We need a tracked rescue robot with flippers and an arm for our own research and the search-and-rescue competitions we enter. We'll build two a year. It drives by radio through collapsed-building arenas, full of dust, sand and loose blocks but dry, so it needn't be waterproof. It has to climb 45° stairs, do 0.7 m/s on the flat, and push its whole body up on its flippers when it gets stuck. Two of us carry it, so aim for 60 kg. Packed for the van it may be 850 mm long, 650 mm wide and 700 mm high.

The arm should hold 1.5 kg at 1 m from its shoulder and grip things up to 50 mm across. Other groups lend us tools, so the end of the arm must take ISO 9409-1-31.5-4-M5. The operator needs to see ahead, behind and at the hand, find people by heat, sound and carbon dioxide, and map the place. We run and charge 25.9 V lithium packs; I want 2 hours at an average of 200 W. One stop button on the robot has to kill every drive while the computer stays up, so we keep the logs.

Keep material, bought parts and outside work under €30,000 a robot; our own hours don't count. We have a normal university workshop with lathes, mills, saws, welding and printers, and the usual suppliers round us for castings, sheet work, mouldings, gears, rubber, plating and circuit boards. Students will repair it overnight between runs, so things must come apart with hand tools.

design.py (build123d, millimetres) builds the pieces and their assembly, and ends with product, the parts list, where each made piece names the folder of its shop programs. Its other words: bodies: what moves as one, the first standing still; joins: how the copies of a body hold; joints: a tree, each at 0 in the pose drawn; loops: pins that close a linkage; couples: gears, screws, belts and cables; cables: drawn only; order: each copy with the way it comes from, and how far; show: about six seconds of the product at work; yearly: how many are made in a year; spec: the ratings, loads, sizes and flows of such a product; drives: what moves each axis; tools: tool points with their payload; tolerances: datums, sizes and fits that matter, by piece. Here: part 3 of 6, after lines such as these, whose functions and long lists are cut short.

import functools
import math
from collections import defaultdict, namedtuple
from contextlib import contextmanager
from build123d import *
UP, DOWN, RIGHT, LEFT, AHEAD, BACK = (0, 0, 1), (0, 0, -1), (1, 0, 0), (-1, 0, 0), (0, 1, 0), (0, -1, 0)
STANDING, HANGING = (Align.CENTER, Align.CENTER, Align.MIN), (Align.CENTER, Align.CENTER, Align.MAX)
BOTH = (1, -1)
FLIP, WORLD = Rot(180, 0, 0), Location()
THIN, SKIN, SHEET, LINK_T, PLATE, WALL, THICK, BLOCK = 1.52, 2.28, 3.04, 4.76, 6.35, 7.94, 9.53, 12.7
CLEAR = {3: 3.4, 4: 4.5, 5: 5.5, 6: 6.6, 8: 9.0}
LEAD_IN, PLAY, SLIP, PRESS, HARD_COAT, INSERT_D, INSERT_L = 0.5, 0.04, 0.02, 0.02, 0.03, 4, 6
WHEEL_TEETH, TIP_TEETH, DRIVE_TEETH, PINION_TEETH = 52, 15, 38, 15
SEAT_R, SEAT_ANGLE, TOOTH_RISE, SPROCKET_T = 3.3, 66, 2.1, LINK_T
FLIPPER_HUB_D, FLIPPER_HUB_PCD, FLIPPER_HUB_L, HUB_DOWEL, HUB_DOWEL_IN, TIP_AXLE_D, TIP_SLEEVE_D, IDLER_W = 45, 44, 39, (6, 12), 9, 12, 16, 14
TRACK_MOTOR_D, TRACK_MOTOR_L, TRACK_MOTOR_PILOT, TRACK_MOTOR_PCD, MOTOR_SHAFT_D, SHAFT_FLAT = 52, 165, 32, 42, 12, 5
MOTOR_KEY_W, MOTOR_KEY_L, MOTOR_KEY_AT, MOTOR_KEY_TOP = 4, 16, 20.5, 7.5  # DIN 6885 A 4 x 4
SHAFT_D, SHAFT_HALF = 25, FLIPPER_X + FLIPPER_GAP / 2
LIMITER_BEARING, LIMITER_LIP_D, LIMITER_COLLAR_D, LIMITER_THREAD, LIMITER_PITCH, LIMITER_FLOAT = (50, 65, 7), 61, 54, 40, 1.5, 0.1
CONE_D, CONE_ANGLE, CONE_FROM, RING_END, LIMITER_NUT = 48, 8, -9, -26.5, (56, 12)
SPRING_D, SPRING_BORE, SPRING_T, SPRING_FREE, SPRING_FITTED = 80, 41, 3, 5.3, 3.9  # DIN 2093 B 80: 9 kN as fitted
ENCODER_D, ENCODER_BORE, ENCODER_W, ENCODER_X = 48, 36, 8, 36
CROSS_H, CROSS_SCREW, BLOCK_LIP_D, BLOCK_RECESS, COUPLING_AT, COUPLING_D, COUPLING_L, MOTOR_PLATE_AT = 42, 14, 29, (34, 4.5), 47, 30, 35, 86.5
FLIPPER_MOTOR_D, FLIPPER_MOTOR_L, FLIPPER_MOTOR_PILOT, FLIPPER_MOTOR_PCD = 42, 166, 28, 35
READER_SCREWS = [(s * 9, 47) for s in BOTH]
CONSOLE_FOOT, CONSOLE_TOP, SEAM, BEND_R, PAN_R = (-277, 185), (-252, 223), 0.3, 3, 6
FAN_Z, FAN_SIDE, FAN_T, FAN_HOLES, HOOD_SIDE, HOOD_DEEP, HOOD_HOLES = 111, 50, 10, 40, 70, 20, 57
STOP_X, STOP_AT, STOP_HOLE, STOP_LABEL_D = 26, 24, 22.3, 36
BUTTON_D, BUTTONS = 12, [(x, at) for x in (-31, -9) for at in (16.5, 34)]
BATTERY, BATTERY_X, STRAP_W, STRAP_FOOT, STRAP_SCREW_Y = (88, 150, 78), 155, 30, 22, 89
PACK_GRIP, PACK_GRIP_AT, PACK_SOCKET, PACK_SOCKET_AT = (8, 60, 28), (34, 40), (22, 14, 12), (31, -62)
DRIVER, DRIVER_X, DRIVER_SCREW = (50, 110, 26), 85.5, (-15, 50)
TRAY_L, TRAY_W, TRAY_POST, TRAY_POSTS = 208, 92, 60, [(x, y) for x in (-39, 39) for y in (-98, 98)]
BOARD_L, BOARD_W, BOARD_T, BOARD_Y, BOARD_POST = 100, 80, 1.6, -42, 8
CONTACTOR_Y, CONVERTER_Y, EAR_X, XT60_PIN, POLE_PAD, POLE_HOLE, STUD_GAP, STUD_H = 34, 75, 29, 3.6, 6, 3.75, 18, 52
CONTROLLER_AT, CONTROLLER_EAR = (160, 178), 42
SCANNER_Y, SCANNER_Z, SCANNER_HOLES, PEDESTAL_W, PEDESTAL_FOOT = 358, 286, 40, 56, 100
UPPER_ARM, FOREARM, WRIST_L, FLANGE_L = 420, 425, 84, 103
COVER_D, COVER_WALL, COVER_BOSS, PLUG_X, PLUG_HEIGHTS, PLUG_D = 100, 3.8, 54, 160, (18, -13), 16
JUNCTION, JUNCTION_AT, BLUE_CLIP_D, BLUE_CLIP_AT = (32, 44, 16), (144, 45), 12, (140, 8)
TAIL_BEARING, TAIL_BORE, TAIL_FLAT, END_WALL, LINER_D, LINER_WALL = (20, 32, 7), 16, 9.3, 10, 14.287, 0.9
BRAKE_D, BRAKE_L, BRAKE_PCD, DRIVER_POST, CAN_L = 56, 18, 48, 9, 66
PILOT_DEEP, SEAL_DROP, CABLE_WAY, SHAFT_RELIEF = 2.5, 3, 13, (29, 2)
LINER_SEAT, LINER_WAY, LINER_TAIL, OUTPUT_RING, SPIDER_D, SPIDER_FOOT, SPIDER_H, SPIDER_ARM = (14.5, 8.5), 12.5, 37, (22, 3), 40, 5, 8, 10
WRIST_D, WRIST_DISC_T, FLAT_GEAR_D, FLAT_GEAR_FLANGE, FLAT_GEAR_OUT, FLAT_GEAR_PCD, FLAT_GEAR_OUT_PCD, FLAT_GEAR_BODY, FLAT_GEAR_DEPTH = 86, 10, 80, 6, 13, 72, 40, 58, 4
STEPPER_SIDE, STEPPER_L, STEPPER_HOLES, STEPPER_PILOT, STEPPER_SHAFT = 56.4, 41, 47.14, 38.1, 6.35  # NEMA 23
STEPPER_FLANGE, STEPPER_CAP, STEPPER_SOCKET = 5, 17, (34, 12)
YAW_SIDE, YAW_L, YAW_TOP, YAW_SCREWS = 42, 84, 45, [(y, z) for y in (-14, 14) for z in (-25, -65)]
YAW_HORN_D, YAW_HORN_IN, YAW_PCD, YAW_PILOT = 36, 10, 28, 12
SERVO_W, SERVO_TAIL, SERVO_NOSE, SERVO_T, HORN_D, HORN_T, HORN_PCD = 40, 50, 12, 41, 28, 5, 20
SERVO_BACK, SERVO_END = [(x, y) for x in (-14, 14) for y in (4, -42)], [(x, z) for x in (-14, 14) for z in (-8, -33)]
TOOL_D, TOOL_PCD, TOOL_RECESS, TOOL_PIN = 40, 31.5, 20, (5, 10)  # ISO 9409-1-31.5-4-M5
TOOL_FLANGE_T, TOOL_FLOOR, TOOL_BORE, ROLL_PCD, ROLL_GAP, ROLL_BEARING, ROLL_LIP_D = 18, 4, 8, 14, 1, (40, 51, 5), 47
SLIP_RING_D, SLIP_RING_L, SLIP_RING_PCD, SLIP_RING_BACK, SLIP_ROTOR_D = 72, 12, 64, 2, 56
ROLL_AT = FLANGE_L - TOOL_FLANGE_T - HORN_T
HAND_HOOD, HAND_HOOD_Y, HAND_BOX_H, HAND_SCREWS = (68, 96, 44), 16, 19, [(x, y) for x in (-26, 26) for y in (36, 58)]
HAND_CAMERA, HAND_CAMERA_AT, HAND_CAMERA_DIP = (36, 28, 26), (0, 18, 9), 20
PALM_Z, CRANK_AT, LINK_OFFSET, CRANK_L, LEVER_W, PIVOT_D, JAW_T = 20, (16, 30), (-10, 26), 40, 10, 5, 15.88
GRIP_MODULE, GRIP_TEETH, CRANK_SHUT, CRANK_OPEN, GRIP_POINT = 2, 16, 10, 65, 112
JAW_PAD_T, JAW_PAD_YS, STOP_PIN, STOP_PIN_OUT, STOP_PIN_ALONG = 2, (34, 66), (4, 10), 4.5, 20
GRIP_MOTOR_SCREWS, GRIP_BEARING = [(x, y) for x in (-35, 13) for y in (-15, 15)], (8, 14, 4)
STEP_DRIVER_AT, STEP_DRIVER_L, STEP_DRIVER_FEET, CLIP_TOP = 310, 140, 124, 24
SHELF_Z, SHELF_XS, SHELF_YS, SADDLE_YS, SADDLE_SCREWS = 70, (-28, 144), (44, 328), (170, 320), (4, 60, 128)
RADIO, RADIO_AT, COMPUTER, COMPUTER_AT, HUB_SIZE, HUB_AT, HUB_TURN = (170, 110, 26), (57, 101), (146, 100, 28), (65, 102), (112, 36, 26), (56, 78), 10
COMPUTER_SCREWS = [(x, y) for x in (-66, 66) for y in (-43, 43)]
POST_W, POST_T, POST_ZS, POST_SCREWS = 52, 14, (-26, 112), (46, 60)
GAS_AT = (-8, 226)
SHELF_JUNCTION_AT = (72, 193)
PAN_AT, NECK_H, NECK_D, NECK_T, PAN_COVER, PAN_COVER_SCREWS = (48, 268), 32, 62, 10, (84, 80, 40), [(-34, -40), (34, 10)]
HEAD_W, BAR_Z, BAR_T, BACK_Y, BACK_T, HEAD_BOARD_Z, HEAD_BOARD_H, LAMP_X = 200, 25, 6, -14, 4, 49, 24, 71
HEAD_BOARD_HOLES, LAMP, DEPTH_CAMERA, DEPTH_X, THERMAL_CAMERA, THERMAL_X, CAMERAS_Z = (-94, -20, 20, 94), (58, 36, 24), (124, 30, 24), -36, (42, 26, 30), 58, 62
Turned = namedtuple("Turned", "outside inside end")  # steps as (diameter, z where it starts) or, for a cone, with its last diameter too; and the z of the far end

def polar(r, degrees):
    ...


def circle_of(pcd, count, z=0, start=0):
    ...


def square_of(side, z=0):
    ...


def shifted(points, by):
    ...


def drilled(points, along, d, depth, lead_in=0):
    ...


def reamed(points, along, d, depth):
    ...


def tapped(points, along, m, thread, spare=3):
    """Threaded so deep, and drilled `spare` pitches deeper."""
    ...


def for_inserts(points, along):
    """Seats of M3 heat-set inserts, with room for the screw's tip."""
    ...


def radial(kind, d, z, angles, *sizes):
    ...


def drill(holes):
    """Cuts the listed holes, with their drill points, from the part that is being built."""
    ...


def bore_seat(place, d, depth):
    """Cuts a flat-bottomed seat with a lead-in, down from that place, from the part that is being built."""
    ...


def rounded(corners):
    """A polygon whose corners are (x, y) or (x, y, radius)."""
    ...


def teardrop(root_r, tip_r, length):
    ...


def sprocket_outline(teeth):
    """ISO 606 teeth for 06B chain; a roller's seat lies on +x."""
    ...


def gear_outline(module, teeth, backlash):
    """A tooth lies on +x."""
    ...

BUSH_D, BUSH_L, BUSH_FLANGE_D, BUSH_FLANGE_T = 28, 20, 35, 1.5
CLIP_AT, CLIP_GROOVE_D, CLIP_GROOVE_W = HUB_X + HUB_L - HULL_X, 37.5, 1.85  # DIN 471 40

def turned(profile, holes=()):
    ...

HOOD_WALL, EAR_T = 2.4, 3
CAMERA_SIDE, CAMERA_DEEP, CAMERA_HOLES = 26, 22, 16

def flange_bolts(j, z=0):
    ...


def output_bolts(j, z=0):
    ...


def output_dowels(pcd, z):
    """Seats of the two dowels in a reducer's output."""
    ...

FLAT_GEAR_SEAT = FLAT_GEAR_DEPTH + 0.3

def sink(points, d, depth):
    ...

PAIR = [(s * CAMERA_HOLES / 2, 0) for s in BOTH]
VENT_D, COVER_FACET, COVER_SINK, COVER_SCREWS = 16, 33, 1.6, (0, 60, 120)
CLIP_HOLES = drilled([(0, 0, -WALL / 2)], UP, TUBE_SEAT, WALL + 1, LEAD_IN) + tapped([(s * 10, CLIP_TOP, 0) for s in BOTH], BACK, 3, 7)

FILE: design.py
def clip_outline():
    return rounded([(16, CLIP_TOP, 1), (-16, CLIP_TOP, 1), (-16, -16, 14), (16, -16, 14)])


def make_driver_saddle():
    with BuildPart() as saddle:
        extrude(clip_outline(), WALL / 2, both=True)
        drill(CLIP_HOLES)
    return saddle.part


# ---------------------------------------------------------------- wrist and gripper
YAW_POINTS = [(WRIST_L + y, YAW_TOP + z) for y, z in YAW_SCREWS]
WRIST_COVER_POINTS = [(50, s * 20) for s in BOTH]
WRIST_PLATE_HOLES = (tapped(circle_of(FLAT_GEAR_PCD, 8, 0, 22.5), UP, 3, THICK + 1) + tapped(square_of(STEPPER_HOLES), UP, 4, THICK + 1.5)
                     + drilled([(*p, 0) for p in YAW_POINTS + WRIST_COVER_POINTS], UP, CLEAR[3], THICK + 0.5))
HORN_BOLTS, YAW_BOLTS, ROLL_BOLTS = circle_of(HORN_PCD, 4), circle_of(YAW_PCD, 6), circle_of(ROLL_PCD, 4)
ROLL_POINTS = [(x, ROLL_AT + z) for x, z in SERVO_END]
ROLL_FRONT = ROLL_GAP + WALL  # the housing's front, from the roll servo's face
ROLL_HOUSING_POINTS, SLIP_RING_SCREWS = [(x, ROLL_AT + ROLL_FRONT - WALL / 2) for x in (-15, 0, 15)], circle_of(SLIP_RING_PCD, 4, 0, 45)
ROLL_HOUSING_HOLES = tapped(SLIP_RING_SCREWS, DOWN, 3, WALL + 1) + tapped([(x, SERVO_TAIL, -WALL / 2) for x, _ in ROLL_HOUSING_POINTS], BACK, 4, 10)
TOOL_FLANGE = Turned([(TOOL_D - PLAY, -PILOT_DEEP), (TOOL_D + 3, ROLL_FRONT - HORN_T), (TOOL_D - SLIP, ROLL_FRONT - HORN_T + SLIP_RING_BACK + SEAM)],
                     [(HORN_D, -PILOT_DEEP), (TOOL_BORE, 0), (TOOL_RECESS, TOOL_FLOOR)], TOOL_FLANGE_T)
TOOL_FLANGE_HOLES = (drilled(ROLL_BOLTS, UP, CLEAR[3], TOOL_FLOOR + 0.5) + tapped(circle_of(TOOL_PCD, 4, TOOL_FLANGE_T, 45), DOWN, 5, 10)
                     + reamed([(0, TOOL_PCD / 2, TOOL_FLANGE_T)], DOWN, TOOL_PIN[0], 7))
PALM_SCREWS = [(s * 19, WALL / 2) for s in BOTH]
GRIPPER_BACK_HOLES = (drilled(circle_of(TOOL_PCD, 4, 0, 45), UP, CLEAR[5], WALL + 0.5) + reamed([(0, TOOL_PCD / 2, 0)], UP, TOOL_PIN[0] - PRESS, WALL + 1.5)
                      + tapped([(x, PALM_Z, z) for x, z in PALM_SCREWS], BACK, 4, 8))
LINK_AT = (CRANK_AT[0] + LINK_OFFSET[0], CRANK_AT[1] + LINK_OFFSET[1])
GRIP_MOTOR_AT = (*CRANK_AT, 0)
GRIP_MOTOR_POINTS = [(GRIP_MOTOR_AT[0] + x, GRIP_MOTOR_AT[1] + y, 0) for x, y in GRIP_MOTOR_SCREWS]
PALM_SINK, GRIP_BEARING_SEAT = (8, 2.6), GRIP_BEARING[1] - PRESS / 2
CRANK_HUB_R = GRIP_MODULE * (GRIP_TEETH / 2 - 1.25)
STOP_FLANK = math.degrees(math.asin((CRANK_HUB_R - LEVER_W / 2) / CRANK_L)) - CRANK_OPEN  # the open crank lies against the pin, and the encoder takes its zero there
STOP_PIN_AT = Vector(CRANK_AT) + polar(CRANK_HUB_R + STOP_PIN[0] / 2 + PLAY, STOP_FLANK) + polar(STOP_PIN_ALONG, STOP_FLANK + 90)
PALM_HOLES = (drilled([(*p, 0) for p in PALM_SCREWS] + GRIP_MOTOR_POINTS, UP, CLEAR[4], PLATE + 0.5) + reamed([STOP_PIN_AT], UP, STOP_PIN[0] - PRESS, PLATE + 1.5)
              + tapped([(-CRANK_AT[0], CRANK_AT[1], 0), (*LINK_AT, 0), (-LINK_AT[0], LINK_AT[1], 0)], UP, 4, PLATE + 1.5))
LINK_HOLES = reamed([(0, 0, LINK_T), (CRANK_L, 0, LINK_T)], DOWN, PIVOT_D + 0.03, LINK_T + 2)
JAW_HOLES = tapped([(0, 0, JAW_T / 2), (*LINK_OFFSET, JAW_T / 2)], DOWN, 4, JAW_T + 1.5)
JAW_FACE = -CRANK_AT[0] - CRANK_L * math.sin(math.radians(CRANK_SHUT))
GRIP_SHAFT_FLAT = 3


def make_wrist_plate():
    """Carries the pitch reducer on one face, and the stepper and the yaw servo on the other."""
    with BuildPart() as plate:
        with BuildSketch() as shape:
            Circle(WRIST_D / 2)
            add(rounded([(0, -28), (WRIST_L + YAW_SIDE / 2, -28, 4), (WRIST_L + YAW_SIDE / 2, 28, 4), (0, 28)]))
            fillet(shape.vertices().filter_by_position(Axis.X, 25, 40), 8)
        extrude(amount=THICK)
        sink([(0, 0, 0)], FLAT_GEAR_BODY, FLAT_GEAR_SEAT)
        Hole(STEPPER_PILOT / 2)
        drill(WRIST_PLATE_HOLES)
    return plate.part


def make_wrist_cover():
    """Fills the gap between stepper and yaw servo, and hides their leads."""
    start, end = STEPPER_SIDE / 2 + 2, WRIST_L - YAW_SIDE / 2 - 0.5
    with BuildPart() as cover:
        with BuildSketch():
            add(rounded([(start, -28), (end, -28), (end, 42), (start, 42, 5)]))
        extrude(amount=54)
        with Locations(((start + end) / 2, -8, 8)):
            Box(end - start - 4, 96, 44, align=STANDING, mode=Mode.SUBTRACT)
        drill(WRIST_COVER_HOLES)
    return cover.part


WRIST_COVER_HOLES = for_inserts([(*p, 0) for p in WRIST_COVER_POINTS], UP)


def make_yaw_plate():
    with BuildPart() as plate:
        with BuildSketch():
            add(rounded([(-20, -20, 15), (20, -20, 15), (32, 28, 10), (32, 64, 6), (22, ROLL_AT + ROLL_FRONT, 4), (-22, ROLL_AT + ROLL_FRONT, 4), (-32, 64, 6), (-32, 28, 10)]))
        extrude(amount=LINK_T)
        drill(YAW_PLATE_HOLES)
    return plate.part


YAW_PLATE_HOLES = (drilled([(p[0], p[1], LINK_T) for p in YAW_BOLTS + ROLL_POINTS + HAND_SCREWS], DOWN, CLEAR[3], LINK_T + 0.5) + reamed([(0, 0, LINK_T)], DOWN, YAW_PILOT, LINK_T + 2)
                   + drilled([(*p, LINK_T) for p in ROLL_HOUSING_POINTS], DOWN, CLEAR[4], LINK_T + 0.5))
HAND_HOOD_HOLES = for_inserts([(x, y - HAND_HOOD_Y, 0) for x, y in HAND_SCREWS], UP)
HAND_CAMERA_POINTS, HAND_CAMERA_SEAT, WEDGE_GRIP = [(0, -8), (0, 4)], Pos(*HAND_CAMERA_AT) * Rot(-HAND_CAMERA_DIP, 0, 0), 4


def make_hand_hood():
    """A sun and knock shield round the hand's camera, open to the front. A wedge aims the camera at the jaws."""
    w, length, h = HAND_HOOD
    with BuildPart() as hood:
        Box(w, length, h, align=STANDING)
        fillet(hood.edges().filter_by(Axis.Z).group_by(Axis.Y)[0], 8)
        fillet([e for e in hood.faces().sort_by(Axis.Z)[-1].edges() if e.center().Y < length / 2 - 1], 5)
        with BuildSketch(Plane.XY.offset(2.5)):
            with Locations((0, 7)):
                RectangleRounded(w - 5, length + 9, 6)
        extrude(amount=h - 5.5, mode=Mode.SUBTRACT)
        with Locations(*[(s * (w / 2 - 7), length / 2 - 20) for s in BOTH]):  # ledges for the screws
            Box(12, 40, 8, align=STANDING)
        with BuildSketch(Plane.XZ.offset(length / 2)):
            with Locations((-22, h / 2)):
                SlotOverall(26, 7, rotation=90)
        extrude(amount=-6, mode=Mode.SUBTRACT)
        with BuildSketch(Plane.YZ.offset(w / 2)):
            with Locations((-26, h / 2)):
                RectangleRounded(20, 26, 6)
        extrude(amount=-4, mode=Mode.SUBTRACT)
        with Locations(HAND_CAMERA_SEAT):
            Box(HAND_CAMERA[0] - 10, HAND_CAMERA[1], 2 * HAND_CAMERA_AT[2], align=HANGING)
        split(bisect_by=Plane.XY)
        with Locations(*[HAND_CAMERA_SEAT * Pos(*p, -WEDGE_GRIP) for p in HAND_CAMERA_POINTS]):
            Cylinder(CLEAR[3] / 2, WEDGE_GRIP, align=STANDING, mode=Mode.SUBTRACT)
            Cylinder(3.5, h, align=HANGING, mode=Mode.SUBTRACT)
        drill(HAND_HOOD_HOLES)
    return hood.part


def make_roll_housing():
    """Hangs under the yaw plate; its crossed roller bearing takes the gripper's weight and moment off the servo."""
    half = [(20, SERVO_TAIL, 1), (34, 22, 15), (34, -34, 26)]
    with BuildPart() as housing:
        extrude(rounded(half + [(-x, y, r) for x, y, r in half[::-1]]), -WALL)
        bore_seat(WORLD, ROLL_BEARING[1], ROLL_BEARING[2])
        Hole(ROLL_LIP_D / 2)
        drill(ROLL_HOUSING_HOLES)
    return housing.part


def make_tool_flange():
    return turned(TOOL_FLANGE, TOOL_FLANGE_HOLES)


def make_gripper_back():
    with BuildPart() as back:
        with BuildSketch():
            add(rounded([(25, PALM_Z, 1), (-25, PALM_Z, 1), (-25, -20, 12), (25, -20, 12)]))
        extrude(amount=WALL)
        Cylinder((TOOL_RECESS - PLAY) / 2, BLOCK - WALL, align=HANGING)
        chamfer(back.faces().sort_by(Axis.Z)[0].edges(), LEAD_IN)
        drill(GRIPPER_BACK_HOLES)
    return back.part


def make_palm():
    with BuildPart() as palm:
        with BuildSketch():
            add(rounded([(25, 0, 1), (-25, 0, 1), (-25, 52, 8), (-14, 63, 6), (14, 63, 6), (35, 51, 6), (49, 30, 8), (35, 9, 6)]))
            with Locations(GRIP_MOTOR_AT):  # a bearing takes the crank's side force off the motor
                Circle(GRIP_BEARING_SEAT / 2, mode=Mode.SUBTRACT)
        extrude(amount=PLATE)
        sink(GRIP_MOTOR_POINTS, *PALM_SINK)
        drill(PALM_HOLES)
    return palm.part


def crank_outline(tooth_turn):
    """A lever along x on a gear sector."""
    with BuildSketch(mode=Mode.PRIVATE) as shape:
        add(gear_outline(GRIP_MODULE, GRIP_TEETH, 0.3).rotate(Axis.Z, tooth_turn))
        first, last = (tooth_turn + 360 / GRIP_TEETH * k for k in (2.5, 8.5))
        Polygon((0, 0), *[tuple(polar(CRANK_L, a))[:2] for a in (first, (first + last) / 2, last)], align=None, mode=Mode.INTERSECT)
        add(teardrop(CRANK_HUB_R, LEVER_W / 2, CRANK_L))
    return shape.sketch


def make_driven_crank():
    with BuildPart() as crank:
        extrude(crank_outline(0), LINK_T)
        add(flatted_shaft(GRIP_BEARING[0] - 2 * PRESS, GRIP_SHAFT_FLAT, 2 * LINK_T, -1), mode=Mode.SUBTRACT)
        drill(LINK_HOLES[1:])
    return crank.part


def make_idle_crank():
    with BuildPart() as crank:
        extrude(crank_outline(180 / GRIP_TEETH), LINK_T)
        drill(LINK_HOLES)
    return crank.part


def make_jaw_link():
    with BuildPart() as link:
        with BuildSketch():
            SlotCenterPoint((CRANK_L / 2, 0), (CRANK_L, 0), LEVER_W)
        extrude(amount=LINK_T)
        drill(LINK_HOLES)
    return link.part


def make_jaw():
    seat, (heel, tip) = JAW_FACE + JAW_PAD_T, JAW_PAD_YS
    with BuildPart() as jaw:
        extrude(rounded([(-5, -7, 4), (9, -7, 4), (-1, 32, 15), (seat + 6, tip, 3), (seat, tip), (seat, heel), (-16, 24, 6)]), JAW_T / 2, both=True)
        drill(JAW_HOLES)
    return jaw.part


def make_jaw_pad():
    """Rubber of 50 Shore A: it spreads the pinch, and holds by a friction of 0.9."""
    with BuildPart() as pad:
        Box(JAW_T, JAW_PAD_YS[1] - JAW_PAD_YS[0], JAW_PAD_T, align=STANDING)
    return pad.part


# ---------------------------------------------------------------- shelf and sensor head
SHELF_POINTS = [(x, y) for x in SADDLE_SCREWS for y in SADDLE_YS]
UNDER_SHELF = shifted(SERVO_BACK + PAN_COVER_SCREWS, PAN_AT) + shifted(PAIR, GAS_AT) + shifted([p[::-1] for p in PAIR], SHELF_JUNCTION_AT)
PAN_COVER_HOLES = for_inserts([(*p, 0) for p in PAN_COVER_SCREWS], UP)
TILT_Z = NECK_H + SERVO_TAIL
HEAD_BOARD_Y = BACK_Y - 4
HEAD_FRAME_HOLES = for_inserts([(x, HEAD_BOARD_Y, HEAD_BOARD_Z) for x in HEAD_BOARD_HOLES], AHEAD)
BUNDLE_X, TILT_PLUG_X, LAMP_PLUG_X, CAMERA_LEAD_Z, CAMERA_LEADS = 7, -32, 82, 81, ((-9, DEPTH_X), (34, THERMAL_X - 15))  # x on the board, x at the camera
LAMP_POINTS = [(s * LAMP_X + x, 8) for s in BOTH for x in (-18, 18)]
TOP_CAMERA_POINTS = [(DEPTH_X + s * 22.5, CAMERAS_Z + DEPTH_CAMERA[1] / 2) for s in BOTH] + shifted(PAIR, (THERMAL_X, CAMERAS_Z + THERMAL_CAMERA[1] / 2))


def make_shelf():
    with BuildPart() as shelf:
        with BuildSketch():
            with Locations((sum(SHELF_XS) / 2, sum(SHELF_YS) / 2)):
                RectangleRounded(SHELF_XS[1] - SHELF_XS[0], SHELF_YS[1] - SHELF_YS[0], 8)
            with Locations(COMPUTER_AT):
                RectangleRounded(116, 76, 8, mode=Mode.SUBTRACT)
            with Locations((114, 246)):
                RectangleRounded(36, 116, 8, mode=Mode.SUBTRACT)
            with Locations(*SHELF_POINTS):
                Circle(CLEAR[4] / 2, mode=Mode.SUBTRACT)
            with Locations(*shifted(COMPUTER_SCREWS, COMPUTER_AT), *UNDER_SHELF):
                Circle(CLEAR[3] / 2, mode=Mode.SUBTRACT)
        extrude(amount=SHEET)
    return shelf.part


def make_cable_post():
    """Shields the shelf's leads from the side; its slots take straps."""
    with BuildPart() as post:
        with BuildSketch():
            add(rounded([(-POST_W / 2, POST_ZS[0], 10), (POST_W / 2, POST_ZS[0], 10), (POST_W / 2, POST_ZS[1], 24), (-POST_W / 2, POST_ZS[1], 24)]))
        extrude(amount=POST_T)
        fillet(post.faces().sort_by(Axis.Z)[-1].edges(), 3)
        with BuildSketch():
            with Locations((0, POST_ZS[1] - 24), (0, POST_ZS[0] + 18)):
                SlotOverall(30, 8)
        extrude(amount=POST_T, mode=Mode.SUBTRACT)
        with BuildSketch():
            with Locations((0, 18)):
                RectangleRounded(POST_W - 8, 36, 4)
        extrude(amount=POST_T - 3, mode=Mode.SUBTRACT)
        with Locations(*[(0, z, POST_T) for z in POST_SCREWS]):
            CounterBoreHole(CLEAR[4] / 2, 4.5, 4)
    return post.part


def make_pan_cover():
    with BuildPart() as cover:
        with Locations((0, -16)):
            Box(*PAN_COVER, align=STANDING)
        fillet(cover.edges().filter_by(Axis.Z), 10)
        chamfer(cover.faces().sort_by(Axis.Z)[-1].edges(), 2)
        with BuildSketch():
            with Locations((0, -16)):
                RectangleRounded(PAN_COVER[0] - 5, PAN_COVER[1] - 5, 7.5)
            with Locations(*PAN_COVER_SCREWS):
                Rectangle(13, 10, mode=Mode.SUBTRACT)
        extrude(amount=PAN_COVER[2] - 3, mode=Mode.SUBTRACT)
        with Locations((0, (SERVO_NOSE - SERVO_TAIL) / 2)):
            Box(SERVO_W + 1, SERVO_TAIL + SERVO_NOSE + 1, 3 * PAN_COVER[2], mode=Mode.SUBTRACT)
        Cylinder(HORN_D / 2 + 1, 3 * PAN_COVER[2], mode=Mode.SUBTRACT)
        with Locations(*[(x, -16 - PAN_COVER[1] / 2, 24) for x in (-14, 14)]):  # the servo's plugs
            Box(12, 10, 8, mode=Mode.SUBTRACT)
        drill(PAN_COVER_HOLES)
    return cover.part


def make_neck():
    """Turns with the pan servo's horn; the tilt servo stands on it, screwed to the cheek."""
    with BuildPart() as neck:
        Cylinder(NECK_D / 2 + 6, NECK_T, align=STANDING)
        Cone(NECK_D / 2 + 2, NECK_D / 2 - 2, NECK_H, align=STANDING)
        with BuildSketch(Plane.YZ.offset(-SERVO_T / 2)):
            add(rounded([(-19, 8), (19, 8), (19, TILT_Z + 10, 6), (-19, TILT_Z + 10, 6)]))
        extrude(amount=-NECK_T)
        with Locations((0, 0, NECK_T)):
            Cylinder(19, NECK_H, align=STANDING, mode=Mode.SUBTRACT)
        drill(drilled(HORN_BOLTS, UP, CLEAR[3], NECK_T + 1) + drilled([(-SERVO_T / 2 - NECK_T, x, TILT_Z + y) for x, y in SERVO_BACK], RIGHT, CLEAR[3], NECK_T + 1))
    return neck.part


def make_head_frame():
    """About the tilt axis: a bar for the lamps, and a back for the board and the two cameras."""
    horn_x = SERVO_T / 2 + HORN_T
    with BuildPart() as frame:
        with Locations((0, 0, BAR_Z)):
            Box(HEAD_W, 42, BAR_T, align=STANDING)
        with BuildSketch(Plane.XZ.offset(-BACK_Y)):
            with Locations((0, BAR_Z)):
                Rectangle(HEAD_W, CAMERAS_Z - BAR_Z, align=(Align.CENTER, Align.MIN))
            for x, (w, h, _) in ((DEPTH_X, DEPTH_CAMERA), (THERMAL_X, THERMAL_CAMERA)):
                with Locations((x, CAMERAS_Z + h / 2 - 2)):
                    RectangleRounded(w, h + 4, 2)
        extrude(amount=-BACK_T)
        with BuildSketch(*[Plane.YZ.offset(x) for x in (-HEAD_W / 2, -40, 37, HEAD_W / 2 - 3)]):
            Polygon((BACK_Y + 1, BAR_Z + 1), (18, BAR_Z + 1), (18, BAR_Z + BAR_T), (BACK_Y + 1, CAMERAS_Z - 1), align=None)
        extrude(amount=3)
        with BuildSketch(Plane.YZ.offset(horn_x)):
            add(rounded([(-15, -15, 14), (15, -15, 14), (19, BAR_Z + 1), (-19, BAR_Z + 1)]))
        extrude(amount=NECK_T)
        drill(drilled([(horn_x, x, y) for x, y, _ in HORN_BOLTS], RIGHT, CLEAR[3], NECK_T + 1) + drilled([(*p, BAR_Z) for p in LAMP_POINTS], UP, CLEAR[3], BAR_T + 1)
              + drilled([(x, BACK_Y, z) for x, z in TOP_CAMERA_POINTS], AHEAD, CLEAR[3], BACK_T + 1)
              + drilled([(x, BACK_Y, CAMERA_LEAD_Z) for _, x in CAMERA_LEADS], AHEAD, 7, BACK_T + 1))
        with BuildSketch(Plane.XZ.offset(-BACK_Y)):
            with Locations(*[(x, HEAD_BOARD_Z) for x in HEAD_BOARD_HOLES]):
                Circle(3.5)
        extrude(amount=BACK_Y - HEAD_BOARD_Y)
        drill(HEAD_FRAME_HOLES)
    return frame.part


def make_head_board():
    with BuildPart() as board:
        with BuildSketch():
            Rectangle(HEAD_W, HEAD_BOARD_H)
            with Locations(*[(x, 0) for x in HEAD_BOARD_HOLES]):
                Circle(1.6, mode=Mode.SUBTRACT)
        extrude(amount=BOARD_T)
    return board.part


# ---------------------------------------------------------------- standard parts
BUTTON_HEADS = {3: (5.7, 1.65, 2), 4: (7.6, 2.2, 2.5), 5: (9.5, 2.75, 3), 6: (10.5, 3.3, 4), 8: (14, 4.4, 5)}  # ISO 7380: diameter, height, key
CAP_HEADS = {3: (5.5, 3, 2.5), 4: (7, 4, 3), 5: (8.5, 5, 4)}  # ISO 4762
HEXAGON_HEADS = {5: (8, 3.5), 6: (10, 4)}  # ISO 4017: across flats, height
THIN_NUTS = {6: (10, 3)}  # ISO 4035: across flats, height


def hexagon(across_flats, z=0):
    return Face(Wire.make_polygon(circle_of(across_flats / math.cos(math.pi / 6), 6, z)))


def make_button_screw(m, length):
    head, high, key = BUTTON_HEADS[m]
    with BuildPart() as screw:
        with BuildSketch(Plane.XZ):
            Polygon((0, -length), (m / 2, -length), (m / 2, 0), (head / 2, 0), (0.43 * head, 0.5 * high), (0.66 * key, high), (0, high), align=None)
        revolve()
        extrude(hexagon(key, high), -0.7 * high, mode=Mode.SUBTRACT)
    return screw.part


def make_cap_screw(m, length):
    head, high, key = CAP_HEADS[m]
    with BuildPart() as screw:
        Cylinder(head / 2, high, align=STANDING)
        Cylinder(m / 2, length, align=HANGING)
        extrude(hexagon(key, high), -0.55 * high, mode=Mode.SUBTRACT)
    return screw.part


def make_hexagon_screw(m, length):
    with BuildPart() as screw:
        extrude(hexagon(HEXAGON_HEADS[m][0]), HEXAGON_HEADS[m][1])
        Cylinder(m / 2, length, align=HANGING)
    return screw.part


def make_set_screw(m, length):
    with BuildPart() as screw:
        Cylinder(m / 2, length, align=HANGING)
        extrude(hexagon(m / 2), -m / 2, mode=Mode.SUBTRACT)
    return screw.part


def make_thin_nut(m):
    with BuildPart() as nut:
        extrude(hexagon(THIN_NUTS[m][0]), THIN_NUTS[m][1])
        Hole(m / 2)
    return nut.part


def ring(outside, inside, length, z=0):
    with BuildPart() as piece:
        with BuildSketch(Plane.XY.offset(z)):
            Circle(outside / 2)
            Circle(inside / 2, mode=Mode.SUBTRACT)
        extrude(amount=length)
    return piece.part


def make_inner_ring(bore, outside, width):
    return ring(bore + 0.32 * (outside - bore), bore, width)


def make_outer_ring(bore, outside, width):
    split = bore + 0.32 * (outside - bore) + 0.1
    with BuildPart() as race:
        add(ring(outside, split, width))
        with Locations((0, 0, 0), (0, 0, width)):  # the seals lie below the faces
            Cylinder((outside - 0.25 * (outside - bore)) / 2, 0.6, mode=Mode.SUBTRACT)
    return race.part


def make_circlip():
    with BuildPart() as clip:
        with BuildSketch():
            Circle(23)
            Circle(CLIP_GROOVE_D / 2, mode=Mode.SUBTRACT)
            with Locations((21, 0)):
                Rectangle(10, 4, mode=Mode.SUBTRACT)
            with Locations((20.5, 4.5), (20.5, -4.5)):
                Circle(1.2, mode=Mode.SUBTRACT)
        extrude(amount=1.75)
    return clip.part


def make_shaft_bush():
    with BuildPart() as bush:
        Cylinder(BUSH_FLANGE_D / 2, BUSH_FLANGE_T, align=STANDING)
        Cylinder(BUSH_D / 2, BUSH_L, align=HANGING)
        bore_seat(Pos(0, 0, BUSH_FLANGE_T), SHAFT_D + PLAY, 2 * BUSH_L)
    return bush.part


PARALLEL_KEY_B = 8  # width
PARALLEL_KEY_H = 7  # height
PARALLEL_KEY_L = 32  # length over the round ends
PARALLEL_KEY_CHAMFER = 0.3  # chamfer of the long edges


def make_parallel_key_key():
    with BuildPart() as key:
        with BuildSketch():
            SlotOverall(PARALLEL_KEY_L, PARALLEL_KEY_B)
        extrude(amount=PARALLEL_KEY_H)
        chamfer(key.faces().sort_by(Axis.Z)[0].edges() + key.faces().sort_by(Axis.Z)[-1].edges(), PARALLEL_KEY_CHAMFER)
    return key.part


HEXAGON_STANDOFF_M = 4  # thread, major diameter
HEXAGON_STANDOFF_L = 60  # length
HEXAGON_STANDOFF_AF = 7  # width across flats
HEXAGON_STANDOFF_DEPTH = 10  # thread depth from each end; half of L where it runs right through


def make_hexagon_standoff_standoff():
    up = (Align.CENTER, Align.CENTER, Align.MIN)
    with BuildPart() as standoff:
        Cylinder(0.59 * HEXAGON_STANDOFF_AF, HEXAGON_STANDOFF_L, align=up)
        chamfer(standoff.edges().filter_by(GeomType.CIRCLE), 0.08 * HEXAGON_STANDOFF_AF)  # turned ends, which cut the hexagon's corners
        with BuildSketch():
            RegularPolygon(HEXAGON_STANDOFF_AF / 2, 6, major_radius=False, rotation=30)
        extrude(amount=HEXAGON_STANDOFF_L, mode=Mode.INTERSECT)
        with Locations((0, 0, 0), (0, 0, HEXAGON_STANDOFF_L - HEXAGON_STANDOFF_DEPTH)):
            Cylinder(HEXAGON_STANDOFF_M / 2, HEXAGON_STANDOFF_DEPTH, align=up, mode=Mode.SUBTRACT)  # threads, at their major diameter
    return standoff.part


def make_board_post():
    with BuildPart() as post:
        extrude(hexagon(5.5), BOARD_POST)
        Cylinder(1.5, 6, align=HANGING)
        drill(BOARD_POST_HOLES)
    return post.part


TRAY_POST_HOLES = tapped([(0, 0, 0)], UP, 4, 10) + tapped([(0, 0, TRAY_POST)], DOWN, 4, 10)
BOARD_POST_HOLES = tapped([(0, 0, BOARD_POST)], DOWN, 3, 5.5, spare=1)


# ---------------------------------------------------------------- bought units of the chassis
JOURNAL_L = 14
TRACK_MOTOR_HOLES, FLIPPER_MOTOR_HOLES = tapped(circle_of(TRACK_MOTOR_PCD, 4, 0, 45), DOWN, 5, 10), tapped(circle_of(FLIPPER_MOTOR_PCD, 4, 0, 45), DOWN, 4, 10)
PINION_HUB_D, PINION_HUB_L = 30, 15
PINION_HOLES = radial(tapped, PINION_HUB_D, -9, [0], 5, 10, 1)
COUPLING_HOLES = [hole for z in (8, COUPLING_L - 8) for hole in radial(tapped, COUPLING_D, z, [0], 5, 10, 1)]


def gearmotor(d, length, gear_length, pilot, holes):
    """Gearhead, motor, spring brake and encoder cap; the mounting face lies on z = 0."""
    with BuildPart() as case:
        Cylinder(d / 2, gear_length, align=HANGING)
        Cylinder(d / 2 - 1, length - 22, align=HANGING)
        with Locations((0, 0, 22 - length)):
            Cylinder(d / 2, 16, align=STANDING)
        Cylinder(d / 2 - 2, length, align=HANGING)
        Cylinder((pilot - PLAY) / 2, 3, align=STANDING)
        Cylinder(MOTOR_SHAFT_D / 2 + PLAY, 2 * JOURNAL_L + 0.2, mode=Mode.SUBTRACT)
        drill(holes)
    return case.part


def flatted_shaft(d, flat, length, flat_from, inside=JOURNAL_L):
    with BuildPart() as shaft:
        with Locations((0, 0, -inside)):
            Cylinder(d / 2, inside + length, align=STANDING)
        with Locations((flat, 0, flat_from)):
            Box(d, d, length, align=(Align.MIN, Align.CENTER, Align.MIN), mode=Mode.SUBTRACT)
    return shaft.part


def make_track_motor():
    return gearmotor(TRACK_MOTOR_D, TRACK_MOTOR_L, 65, TRACK_MOTOR_PILOT, TRACK_MOTOR_HOLES)


def make_track_motor_shaft():
    """With its key, as sold."""
    with BuildPart() as shaft:
        with Locations((0, 0, -JOURNAL_L)):
            Cylinder(MOTOR_SHAFT_D / 2, JOURNAL_L + 30, align=STANDING)
        with BuildSketch(Plane.YZ):
            with Locations((0, MOTOR_KEY_AT)):
                SlotOverall(MOTOR_KEY_L, MOTOR_KEY_W, rotation=90)
        extrude(amount=MOTOR_KEY_TOP)
    return shaft.part


def make_flipper_motor():
    return gearmotor(FLIPPER_MOTOR_D, FLIPPER_MOTOR_L, 62, FLIPPER_MOTOR_PILOT, FLIPPER_MOTOR_HOLES)


def make_flipper_motor_shaft():
    return flatted_shaft(MOTOR_SHAFT_D, SHAFT_FLAT, 24, 8)


def make_pinion():
    with BuildPart() as pinion:
        extrude(sprocket_outline(PINION_TEETH), SPROCKET_T / 2, both=True)
        Cylinder(PINION_HUB_D / 2, PINION_HUB_L, align=HANGING)
        Hole(MOTOR_SHAFT_D / 2)
        Box(MOTOR_KEY_TOP + 0.3, MOTOR_KEY_W, 3 * PINION_HUB_L, align=(Align.MIN, Align.CENTER, Align.CENTER), mode=Mode.SUBTRACT)
        drill(PINION_HOLES)
    return pinion.part


def make_tip_sprocket():
    with BuildPart() as idler:
        extrude(sprocket_outline(TIP_TEETH), SPROCKET_T / 2, both=True)
        Cylinder(17, 10)
        Hole(9.55)
    return idler.part


def make_tip_sprocket_inner_ring():
    return ring(19, TIP_AXLE_D, IDLER_W, -IDLER_W / 2)


def make_worm_coupling():
    return turned(Turned([(COUPLING_D, 0), (COUPLING_D - 2, 12), (COUPLING_D, COUPLING_L - 12)], [(MOTOR_SHAFT_D, 0)], COUPLING_L), COUPLING_HOLES)


def make_disc_spring():
    """As fitted, with its inner edge on z = 0."""
    with BuildPart() as disc:
        with BuildSketch(Plane.XZ):
            Polygon((SPRING_BORE / 2, 0), (SPRING_D / 2, SPRING_FITTED - SPRING_T), (SPRING_D / 2, SPRING_FITTED), (SPRING_BORE / 2, SPRING_T), align=None)
        revolve()
    return disc.part


def make_limiter_nut():
    d, width = LIMITER_NUT
    with BuildPart() as nut:
        add(ring(d, LIMITER_THREAD, width))
        chamfer(nut.edges().filter_by(GeomType.CIRCLE).group_by(SortBy.RADIUS)[-1], 2)
        with PolarLocations(d / 2, 4, 45):
            Box(5, 6, 2 * width, mode=Mode.SUBTRACT)
    return nut.part


def make_flipper_encoder_ring():
    return turned(Turned([(ENCODER_D, 0)], [(ENCODER_BORE, 0)], ENCODER_W))


def make_flipper_encoder_reader():
    """Its back lies on z = 0, and the ring turns about z."""
    with BuildPart() as reader:
        with Locations((0, ENCODER_D / 2 + 0.6)):
            Box(28, 28, 4, align=(Align.CENTER, Align.MIN, Align.MIN))
            Box(28, 10, 12, align=(Align.CENTER, Align.MIN, Align.MIN))
        with Locations(*READER_SCREWS):
            Hole(CLEAR[3] / 2)
    return reader.part


def cased(size, r, ears=(), flange=None):
    """A closed case on z = 0, with a mounting flange if it has ears."""
    with BuildPart() as case:
        Box(*size, align=STANDING)
        fillet(case.edges().filter_by(Axis.Z), r)
        if ears:
            Box(*flange, EAR_T, align=STANDING)
            with Locations(*ears):
                Hole(CLEAR[3] / 2)
    return case.part


def make_battery():
    """Grip and XT90 socket stand on top, just behind the door."""
    with BuildPart() as pack:
        Box(*BATTERY, align=STANDING)
        fillet(pack.edges().filter_by(Axis.X), 5)
        chamfer(pack.faces().sort_by(Axis.X)[0].edges(), 2)
        with BuildSketch(Plane.YZ.offset(PACK_GRIP_AT[0])):
            with Locations((PACK_GRIP_AT[1], BATTERY[2])):
                RectangleRounded(PACK_GRIP[1], 2 * PACK_GRIP[2], 10)
                RectangleRounded(PACK_GRIP[1] - 12, 2 * PACK_GRIP[2] - 12, 4, mode=Mode.SUBTRACT)
        extrude(amount=PACK_GRIP[0] / 2, both=True)
        with Locations((*PACK_SOCKET_AT, BATTERY[2])):
            Box(*PACK_SOCKET, align=STANDING)
    return pack.part


def make_motor_driver():
    with BuildPart() as driver:
        add(cased((DRIVER[0], DRIVER[1] - 22, DRIVER[2] - 10), 2, [(DRIVER_SCREW[0], s * DRIVER_SCREW[1]) for s in BOTH], DRIVER[:2]))
        with Locations((7, 0)):  # cooling fins
            with GridLocations(1, 8, 1, 10):
                Box(32, 2, DRIVER[2], align=STANDING)
        with Locations((-18, 0)):  # plug-in terminals
            Box(10, 80, DRIVER[2] - 2, align=STANDING)
    return driver.part


def make_contactor():
    with BuildPart() as contactor:
        add(cased((42, 38, 44), 8, [(s * EAR_X, 0) for s in BOTH], (68, 16)))
        with Locations(*square_of(STUD_GAP)):  # a pole for each pack, under rubber boots
            Cylinder(5, STUD_H, align=STANDING)
    return contactor.part


def make_converter():
    with BuildPart() as converter:
        add(cased((48, 34, 18), 2, [(s * EAR_X, 0) for s in BOTH], (68, 30)))
        with GridLocations(6, 1, 8, 1):
            Box(1.6, 30, 26, align=STANDING)
    return converter.part


def make_controller():
    with BuildPart() as controller:
        add(cased((74, 52, 20), 3, [(s * CONTROLLER_EAR, 0) for s in BOTH], (94, 20)))
        with Locations(*[(x, -26, 11) for x in (-24, -8, 8, 24)]):  # sockets
            Box(11, 4, 7)
    return controller.part


make_sensor_hub = make_controller


def make_fan():
    with BuildPart() as fan:
        with BuildSketch():
            RectangleRounded(FAN_SIDE, FAN_SIDE, 4)
            Circle(FAN_SIDE / 2 - 1.5, mode=Mode.SUBTRACT)
            Circle(11)
            with PolarLocations(17, 7):
                Rectangle(15.5, 1.5, rotation=25)
            with GridLocations(FAN_HOLES, FAN_HOLES, 2, 2):
                Circle(CLEAR[3] / 2, mode=Mode.SUBTRACT)
        extrude(amount=FAN_T)
    return fan.part


def make_stop_button_body():
    with BuildPart() as body:
        Cylinder(STOP_LABEL_D / 2, 2, align=STANDING)
        Cylinder(13, 9, align=STANDING)
        Cylinder(11, 13, align=HANGING)
        Box(14, 15, 36, align=HANGING)
    return body.part


def make_stop_button_head():
    with BuildPart() as head:
        with Locations((0, 0, 9)):
            Cylinder(10, 10, align=STANDING)
        with Locations((0, 0, 17)):
            Cylinder(15, 13, align=STANDING)
        fillet(head.faces().sort_by(Axis.Z)[-1].edges(), 5)
        sink([(0, 0, 30)], 14, 0.6)
    return head.part


def make_stop_button_nut():
    return ring(29, 22, 6)


def make_push_button():
    with BuildPart() as button:
        Cylinder(7, 1.5, align=STANDING)
        Cylinder(4.5, 4, align=STANDING)
        Cylinder(BUTTON_D / 2, 14, align=HANGING)
    return button.part


def make_push_button_nut():
    with BuildPart() as nut:
        extrude(hexagon(14), 2.5)
        Hole(BUTTON_D / 2)
    return nut.part


SCANNER_SIDE, SCANNER_BASE, SCANNER_H, SCANNER_SOCKET, SCANNER_SOCKET_AT = 50, 24, 72, (7, 18, 12), (-11, 14)
SCANNER_THREADS = tapped(square_of(SCANNER_HOLES), UP, 3, 6)
CAMERA_THREADS = tapped([(s * CAMERA_HOLES / 2, 0, 0) for s in BOTH], UP, 3, 7)


def make_scanner_base():
    with BuildPart() as base:
        add(cased((SCANNER_SIDE, SCANNER_SIDE, SCANNER_BASE), 3))
        drill(SCANNER_THREADS)
    return base.part


def make_scanner_window():
    with BuildPart() as window:
        with Locations((0, 0, SCANNER_BASE)):
            Cone(23, 17, SCANNER_H - SCANNER_BASE, align=STANDING)
        fillet(window.faces().sort_by(Axis.Z)[-1].edges(), 2)
    return window.part


def make_scanner_socket():
    with BuildPart() as socket:
        with Locations((SCANNER_SIDE / 2, *SCANNER_SOCKET_AT)):
            Box(*SCANNER_SOCKET, align=(Align.MIN, Align.CENTER, Align.CENTER))
        fillet(socket.edges().filter_by(Axis.X), 2)
    return socket.part


def make_camera():
    with BuildPart() as camera:
        add(cased((CAMERA_SIDE, CAMERA_SIDE, CAMERA_DEEP), 4))
        Cylinder(8, CAMERA_DEEP + 10, align=STANDING)
        with Locations((0, 0, CAMERA_DEEP + 10)):
            Hole(6, 1.5)
        drill(CAMERA_THREADS)
    return camera.part


# ---------------------------------------------------------------- bought units of the arm and the head
def output_threads(j):
    return tapped(output_bolts(j, j.out_z), DOWN, 4, 7, spare=1)


def input_threads(j):
    return tapped(circle_of(j.in_pcd, 6, j.low), UP, 3, 4.5, spare=0.2)


def make_reducer_housing(j):
    with BuildPart() as case:
        with Locations((0, 0, -j.depth)):
            Cylinder((j.body - PLAY) / 2, j.depth + j.out_z - SEAL_DROP, align=STANDING)
        chamfer(case.edges().filter_by(GeomType.CIRCLE), 0.8)
        Cylinder(j.od / 2, j.flange, align=STANDING)
        with Locations(*flange_bolts(j)):
            Hole(j.screw / 2 + 0.25)
        with Locations((0, 0, 2)):  # the output turns in here, on its crossed rollers
            Cylinder(j.out_d / 2 + 0.45, j.out_z, align=STANDING, mode=Mode.SUBTRACT)
        Hole(j.shaft / 2 + 0.45)
    return case.part


def make_reducer_output(j):
    return turned(Turned([(j.out_d - PLAY, 2.3)], [(j.shaft + 0.9, 2.3)], j.out_z), output_threads(j) + output_dowels(j.out_pcd, j.out_z))


def make_reducer_input(j):
    return turned(Turned([(j.in_d - PLAY, j.low), (j.shaft, -j.depth - 0.4)], [(j.bore, j.low)], j.out_z + 1), input_threads(j))


def make_stator(j):
    with BuildPart() as stator:
        add(ring(j.stator, j.stator_bore, j.stack))
        with PolarLocations((j.stator + j.stator_bore) / 4 - 0.9, 18):  # end windings
            with Locations((0, 0, j.stack / 2)):
                Box((j.stator - j.stator_bore) / 2 - 3.4, j.stator_bore / 7, j.stack + 2 * j.coil)
    return stator.part


def make_rotor(j):
    return ring(j.stator_bore - 1.2, j.rotor_bore, j.stack)


def make_brake_body():
    with BuildPart() as body:
        add(ring(BRAKE_D, TAIL_BEARING[0] + 4, BRAKE_L))
        with Locations((0, 0, 2)):
            Cylinder(21, 4.4, align=STANDING, mode=Mode.SUBTRACT)
        Cylinder(14, 1, mode=Mode.SUBTRACT)
        with PolarLocations(BRAKE_PCD / 2, 3, -90):
            Hole(CLEAR[3] / 2)
    return body.part


def make_brake_disc():
    with BuildPart() as disc:
        with Locations((0, 0, 2.2)):
            Cylinder(20.6, 4, align=STANDING)
        add(flatted_shaft(TAIL_BEARING[0], TAIL_FLAT, BRAKE_L, 0), mode=Mode.SUBTRACT)
    return disc.part


def make_joint_encoder_ring():
    return ring(34, TAIL_BEARING[0], 4)


def make_output_encoder_ring():
    return ring(OUTPUT_RING[0], LINER_D + 0.1, OUTPUT_RING[1])


def make_joint_driver():
    """A round board on three posts; one reader faces the motor's ring, the other the liner's."""
    with BuildPart() as driver:
        add(ring(64, 16, BOARD_T, DRIVER_POST))
        with PolarLocations(BRAKE_PCD / 2, 3, -90):
            Cylinder(3, DRIVER_POST, align=STANDING)
            Hole(CLEAR[3] / 2)
        with Locations((14, 0, DRIVER_POST)):
            Box(6, 8, 2.4, align=HANGING)
        with Locations((0, 0, DRIVER_POST + BOARD_T)):
            with Locations((OUTPUT_RING[0] / 2 + 2.5, 0)):
                Box(4, 6, 4, align=STANDING)
            with PolarLocations(22, 3, 90):  # power stage and keyed sockets
                Box(10, 16, 4, align=STANDING)
    return driver.part


def make_shoulder_plug():
    """Panel socket with its plug screwed on."""
    return turned(Turned([(PLUG_D, -10), (21, 0), (17, 3), (21, 9), (18, 24), (20, 42), (12, 50)], [], 56))


def make_shoulder_plug_nut():
    with BuildPart() as nut:
        extrude(hexagon(19), 3)
        Hole(PLUG_D / 2)
    return nut.part


def make_junction_box():
    with BuildPart() as box:
        add(cased(JUNCTION, 1))
        drill(CAMERA_THREADS)
    return box.part


def make_breather():
    return turned(Turned([(VENT_D, -COVER_WALL), (24, 0)], [(12, -COVER_WALL)], 1.5))


FLAT_GEAR_THREADS = tapped(circle_of(FLAT_GEAR_OUT_PCD, 8, FLAT_GEAR_OUT, 22.5), DOWN, 3, 6)


def make_wrist_reducer_housing():
    with BuildPart() as case:
        add(turned(Turned([(FLAT_GEAR_BODY - PLAY, -FLAT_GEAR_DEPTH), (FLAT_GEAR_D, 0), (64, FLAT_GEAR_FLANGE)], [(16.8, -FLAT_GEAR_DEPTH), (50.8, 1)], FLAT_GEAR_OUT - SEAL_DROP)))
        with PolarLocations(FLAT_GEAR_PCD / 2, 8, 22.5):
            Hole(CLEAR[3] / 2)
    return case.part


def make_wrist_reducer_output():
    return turned(Turned([(50 - PLAY, 1.3)], [(16.8, 1.3)], FLAT_GEAR_OUT), FLAT_GEAR_THREADS + output_dowels(FLAT_GEAR_OUT_PCD, FLAT_GEAR_OUT))


def make_wrist_reducer_input():
    with BuildPart() as hub:
        with Locations((0, 0, -3)):
            Cylinder(8, 15, align=STANDING)
        add(flatted_shaft(STEPPER_SHAFT, STEPPER_SHAFT / 2 - 0.5, 30, -10), mode=Mode.SUBTRACT)
    return hub.part


def stepper_section(side):
    """Behind the flange the corners leave room for the screws."""
    with BuildSketch(mode=Mode.PRIVATE) as shape:
        Rectangle(side, side)
        with GridLocations(STEPPER_SIDE, STEPPER_SIDE, 2, 2):
            Rectangle(18, 18, mode=Mode.SUBTRACT)
    return shape.sketch


def make_stepper():
    with BuildPart() as motor:
        Box(STEPPER_SIDE, STEPPER_SIDE, STEPPER_FLANGE, align=HANGING)
        chamfer(motor.edges().filter_by(Axis.Z), 3)
        extrude(stepper_section(STEPPER_SIDE), -2 * STEPPER_FLANGE)
        extrude(stepper_section(STEPPER_SIDE - 1), -STEPPER_L)  # the stack lies below its end caps
        with Locations(*square_of(STEPPER_HOLES)):
            Hole(5.1 / 2)
        Cylinder((STEPPER_PILOT - PLAY) / 2, 1.6, align=STANDING)
        sink([(0, 0, 0)], STEPPER_SHAFT + 0.1, JOURNAL_L + 0.1)
    return motor.part


def make_stepper_brake():
    """The rear cap, with spring brake, encoder and socket."""
    with BuildPart() as cap:
        extrude(stepper_section(STEPPER_SIDE).moved(Pos(0, 0, -STEPPER_L)), -STEPPER_CAP)
        with Locations((0, -STEPPER_SIDE / 2, -STEPPER_L)):
            Box(STEPPER_SOCKET[0], 2 * STEPPER_SOCKET[1], STEPPER_CAP, align=HANGING)
        chamfer(cap.faces().sort_by(Axis.Z)[0].edges(), 1)
        sink([(0, 0, -STEPPER_L - STEPPER_CAP)], 14, 3)
    return cap.part


def make_stepper_shaft():
    return flatted_shaft(STEPPER_SHAFT, STEPPER_SHAFT / 2 - 0.5, 21, 6)


STEP_DRIVER_POINTS = [(x * STEP_DRIVER_FEET / 2, y * 10) for x in BOTH for y in BOTH]


def make_stepper_driver():
    return cased((STEP_DRIVER_FEET - 14, 40, 14), 3, STEP_DRIVER_POINTS, (STEP_DRIVER_L, 40))


YAW_THREADS = tapped([(-YAW_SIDE / 2, y, z) for y, z in YAW_SCREWS], RIGHT, 3, 8)
SERVO_THREADS = tapped([(*p, -SERVO_T) for p in SERVO_BACK], UP, 3, 6, spare=0.2) + tapped([(x, -SERVO_TAIL, z) for x, z in SERVO_END], AHEAD, 3, 4.5, spare=0.2)
HORN_THREADS, ROLL_HORN_THREADS = (tapped(circle_of(pcd, 4, HORN_T), DOWN, 3, HORN_T - 0.3) for pcd in (HORN_PCD, ROLL_PCD))
YAW_HORN_THREADS = tapped(circle_of(YAW_PCD, 6, HORN_T), DOWN, 3, 6.5)


def make_yaw_servo():
    with BuildPart() as servo:
        Box(YAW_SIDE, YAW_SIDE, YAW_L, align=HANGING)
        chamfer(servo.edges().filter_by(Axis.Z), 3)
        sink([(0, 0, 0)], YAW_HORN_D + 0.1, YAW_HORN_IN + 0.1)
        drill(YAW_THREADS)
    return servo.part


def make_yaw_horn():
    """The inner ring of the servo's crossed roller bearing."""
    return turned(Turned([(YAW_HORN_D, -YAW_HORN_IN), (YAW_PILOT - PLAY, HORN_T)], [], HORN_T + 3), YAW_HORN_THREADS)


def make_servo():
    with BuildPart() as servo:
        with Locations((0, (SERVO_NOSE - SERVO_TAIL) / 2)):
            Box(SERVO_W, SERVO_TAIL + SERVO_NOSE, SERVO_T, align=HANGING)
        chamfer(servo.edges().filter_by(Axis.Z), 2.5)
        sink([(0, 0, 0)], 12.1, JOURNAL_L + 0.1)
        drill(SERVO_THREADS)
    return servo.part


def make_horn(holes=HORN_THREADS):
    return turned(Turned([(12, -JOURNAL_L), (HORN_D - PLAY, 0.3)], [], HORN_T), holes)


def make_roll_horn():
    return make_horn(ROLL_HORN_THREADS)


def make_slip_ring_stator():
    """Its back holds the roll bearing's outer ring in its seat."""
    with BuildPart() as stator:
        add(turned(Turned([(SLIP_RING_D, 0)], [(ROLL_LIP_D, 0), (SLIP_ROTOR_D + 0.4, SLIP_RING_BACK)], SLIP_RING_L)))
        with Locations(*SLIP_RING_SCREWS):
            Hole(CLEAR[3] / 2)
        sink(circle_of(SLIP_RING_PCD, 4, SLIP_RING_L, 45), 6, SLIP_RING_BACK)
    return stator.part


def make_slip_ring_rotor():
    return turned(Turned([(SLIP_ROTOR_D, SLIP_RING_BACK + SEAM)], [(TOOL_D + PLAY, SLIP_RING_BACK + SEAM)], SLIP_RING_L))


make_roll_servo = make_head_servo = make_servo
make_head_horn = make_horn
GRIP_MOTOR_THREADS = tapped([(*p, 0) for p in GRIP_MOTOR_SCREWS], DOWN, 4, 6)
SHOULDER_L, SHOULDER_THREAD = 5, 6


WORM_GEAR_MOTOR_BOX_L = 58  # gearbox length
WORM_GEAR_MOTOR_BOX_W = 40  # gearbox width
WORM_GEAR_MOTOR_BOX_H = 33  # gearbox height
WORM_GEAR_MOTOR_END = 18  # from the shaft to the gearbox's far end
WORM_GEAR_MOTOR_MOTOR = 31.5  # motor diameter
WORM_GEAR_MOTOR_MOTOR_L = 52  # motor length
WORM_GEAR_MOTOR_CAP_L = 12  # length of the encoder's cap
WORM_GEAR_MOTOR_SHAFT = 8  # output shaft's diameter
WORM_GEAR_MOTOR_OUT = 15  # shaft beyond the mounting face
WORM_GEAR_MOTOR_FLAT = 7  # shaft across its flat
WORM_GEAR_MOTOR_FLAT_L = 12  # length of the flat
WORM_GEAR_MOTOR_BACK = 0  # shaft beyond the other side (0 = one shaft end)
WORM_GEAR_MOTOR_BOSS = 13  # diameter of the bush round the shaft
WORM_GEAR_MOTOR_BOSS_H = 1  # height of that bush
WORM_GEAR_MOTOR_HX = 48  # fixing holes, along the gearbox
WORM_GEAR_MOTOR_HY = 30  # fixing holes, across
WORM_GEAR_MOTOR_SCREW = 4  # fixing thread, metric coarse
WORM_GEAR_MOTOR_DEEP = 6  # depth of the thread


def make_worm_gear_motor_gearbox():
    mid = WORM_GEAR_MOTOR_END - WORM_GEAR_MOTOR_BOX_L / 2
    with BuildPart() as gearbox:
        with Locations((mid, 0, -WORM_GEAR_MOTOR_BOX_H / 2)):
            Box(WORM_GEAR_MOTOR_BOX_L, WORM_GEAR_MOTOR_BOX_W, WORM_GEAR_MOTOR_BOX_H)
        fillet(gearbox.edges().filter_by(Axis.Z), 3)
        with BuildSketch(Plane.XY.offset(-2)):
            with Locations((mid, 0)):
                RectangleRounded(WORM_GEAR_MOTOR_BOX_L, WORM_GEAR_MOTOR_BOX_W, 3)
                RectangleRounded(WORM_GEAR_MOTOR_BOX_L - 0.8, WORM_GEAR_MOTOR_BOX_W - 0.8, 2.6, mode=Mode.SUBTRACT)
        extrude(amount=-0.4, mode=Mode.SUBTRACT)  # the joint under the cover plate
        with Locations((0, 0, WORM_GEAR_MOTOR_BOSS_H / 2)):
            Cylinder(WORM_GEAR_MOTOR_BOSS / 2, WORM_GEAR_MOTOR_BOSS_H)
        with Locations((0, 0, -WORM_GEAR_MOTOR_BOX_H / 2)):
            Cylinder(WORM_GEAR_MOTOR_SHAFT / 2 + 0.05, 2 * WORM_GEAR_MOTOR_BOX_H, mode=Mode.SUBTRACT)
        with Locations(*[(mid + x * WORM_GEAR_MOTOR_HX / 2, y * WORM_GEAR_MOTOR_HY / 2, -WORM_GEAR_MOTOR_DEEP / 2) for x in (-1, 1) for y in (-1, 1)]):
            Cylinder(WORM_GEAR_MOTOR_SCREW / 2, WORM_GEAR_MOTOR_DEEP, mode=Mode.SUBTRACT)
    return gearbox.part


def make_worm_gear_motor_motor():
    back = WORM_GEAR_MOTOR_END - WORM_GEAR_MOTOR_BOX_L - WORM_GEAR_MOTOR_MOTOR_L
    with BuildPart() as motor:
        with Locations(Location((back + WORM_GEAR_MOTOR_MOTOR_L / 2, 0, -WORM_GEAR_MOTOR_BOX_H / 2), (0, 90, 0))):
            Cylinder(WORM_GEAR_MOTOR_MOTOR / 2, WORM_GEAR_MOTOR_MOTOR_L)
        fillet(motor.faces().sort_by(Axis.X)[0].edges(), 1.5)
    return motor.part


def make_gripper_encoder():
    back = WORM_GEAR_MOTOR_END - WORM_GEAR_MOTOR_BOX_L - WORM_GEAR_MOTOR_MOTOR_L
    with BuildPart() as cap:
        with Locations(Plane((back, 0, -WORM_GEAR_MOTOR_BOX_H / 2), z_dir=LEFT)):
            Cylinder(WORM_GEAR_MOTOR_MOTOR / 2 - 1.5, WORM_GEAR_MOTOR_CAP_L, align=STANDING)
        fillet(cap.faces().sort_by(Axis.X)[0].edges(), 1.5)
    return cap.part


def make_worm_gear_motor_shaft():
    with BuildPart() as shaft:
        with Locations((0, 0, (WORM_GEAR_MOTOR_OUT - WORM_GEAR_MOTOR_BOX_H - WORM_GEAR_MOTOR_BACK) / 2)):
            Cylinder(WORM_GEAR_MOTOR_SHAFT / 2, WORM_GEAR_MOTOR_OUT + WORM_GEAR_MOTOR_BOX_H + WORM_GEAR_MOTOR_BACK)
        chamfer(shaft.edges().filter_by(GeomType.CIRCLE), 0.4)
        with Locations((WORM_GEAR_MOTOR_FLAT, 0, WORM_GEAR_MOTOR_OUT - WORM_GEAR_MOTOR_FLAT_L / 2)):
            Box(WORM_GEAR_MOTOR_SHAFT, WORM_GEAR_MOTOR_SHAFT, WORM_GEAR_MOTOR_FLAT_L, mode=Mode.SUBTRACT)
        if WORM_GEAR_MOTOR_BACK:
            with Locations((WORM_GEAR_MOTOR_FLAT, 0, WORM_GEAR_MOTOR_FLAT_L / 2 - WORM_GEAR_MOTOR_BOX_H - WORM_GEAR_MOTOR_BACK)):
                Box(WORM_GEAR_MOTOR_SHAFT, WORM_GEAR_MOTOR_SHAFT, WORM_GEAR_MOTOR_FLAT_L, mode=Mode.SUBTRACT)
    return shaft.part


def make_pivot_screw():
    with BuildPart() as screw:
        Cylinder(2, SHOULDER_THREAD, align=HANGING)
        Cylinder(PIVOT_D / 2 - 0.01, SHOULDER_L, align=STANDING)
        with Locations((0, 0, SHOULDER_L)):
            Cylinder(4.5, 4, align=STANDING)
        extrude(hexagon(2.5, SHOULDER_L + 4), -2, mode=Mode.SUBTRACT)
    return screw.part


def make_gripper_driver():
    """It stands on four sleeves, clear of the screw heads beneath."""
    with BuildPart() as driver:
        with Locations((0, 24, 3.5)):
            add(cased((60, 80, HAND_BOX_H - 3.5), 4))
        with Locations(*HAND_SCREWS):
            Cylinder(3.5, 4, align=STANDING)
            Hole(CLEAR[3] / 2)
    return driver.part

HAND_CAMERA_THREADS = tapped([(*p, 0) for p in HAND_CAMERA_POINTS], UP, 3, 6)
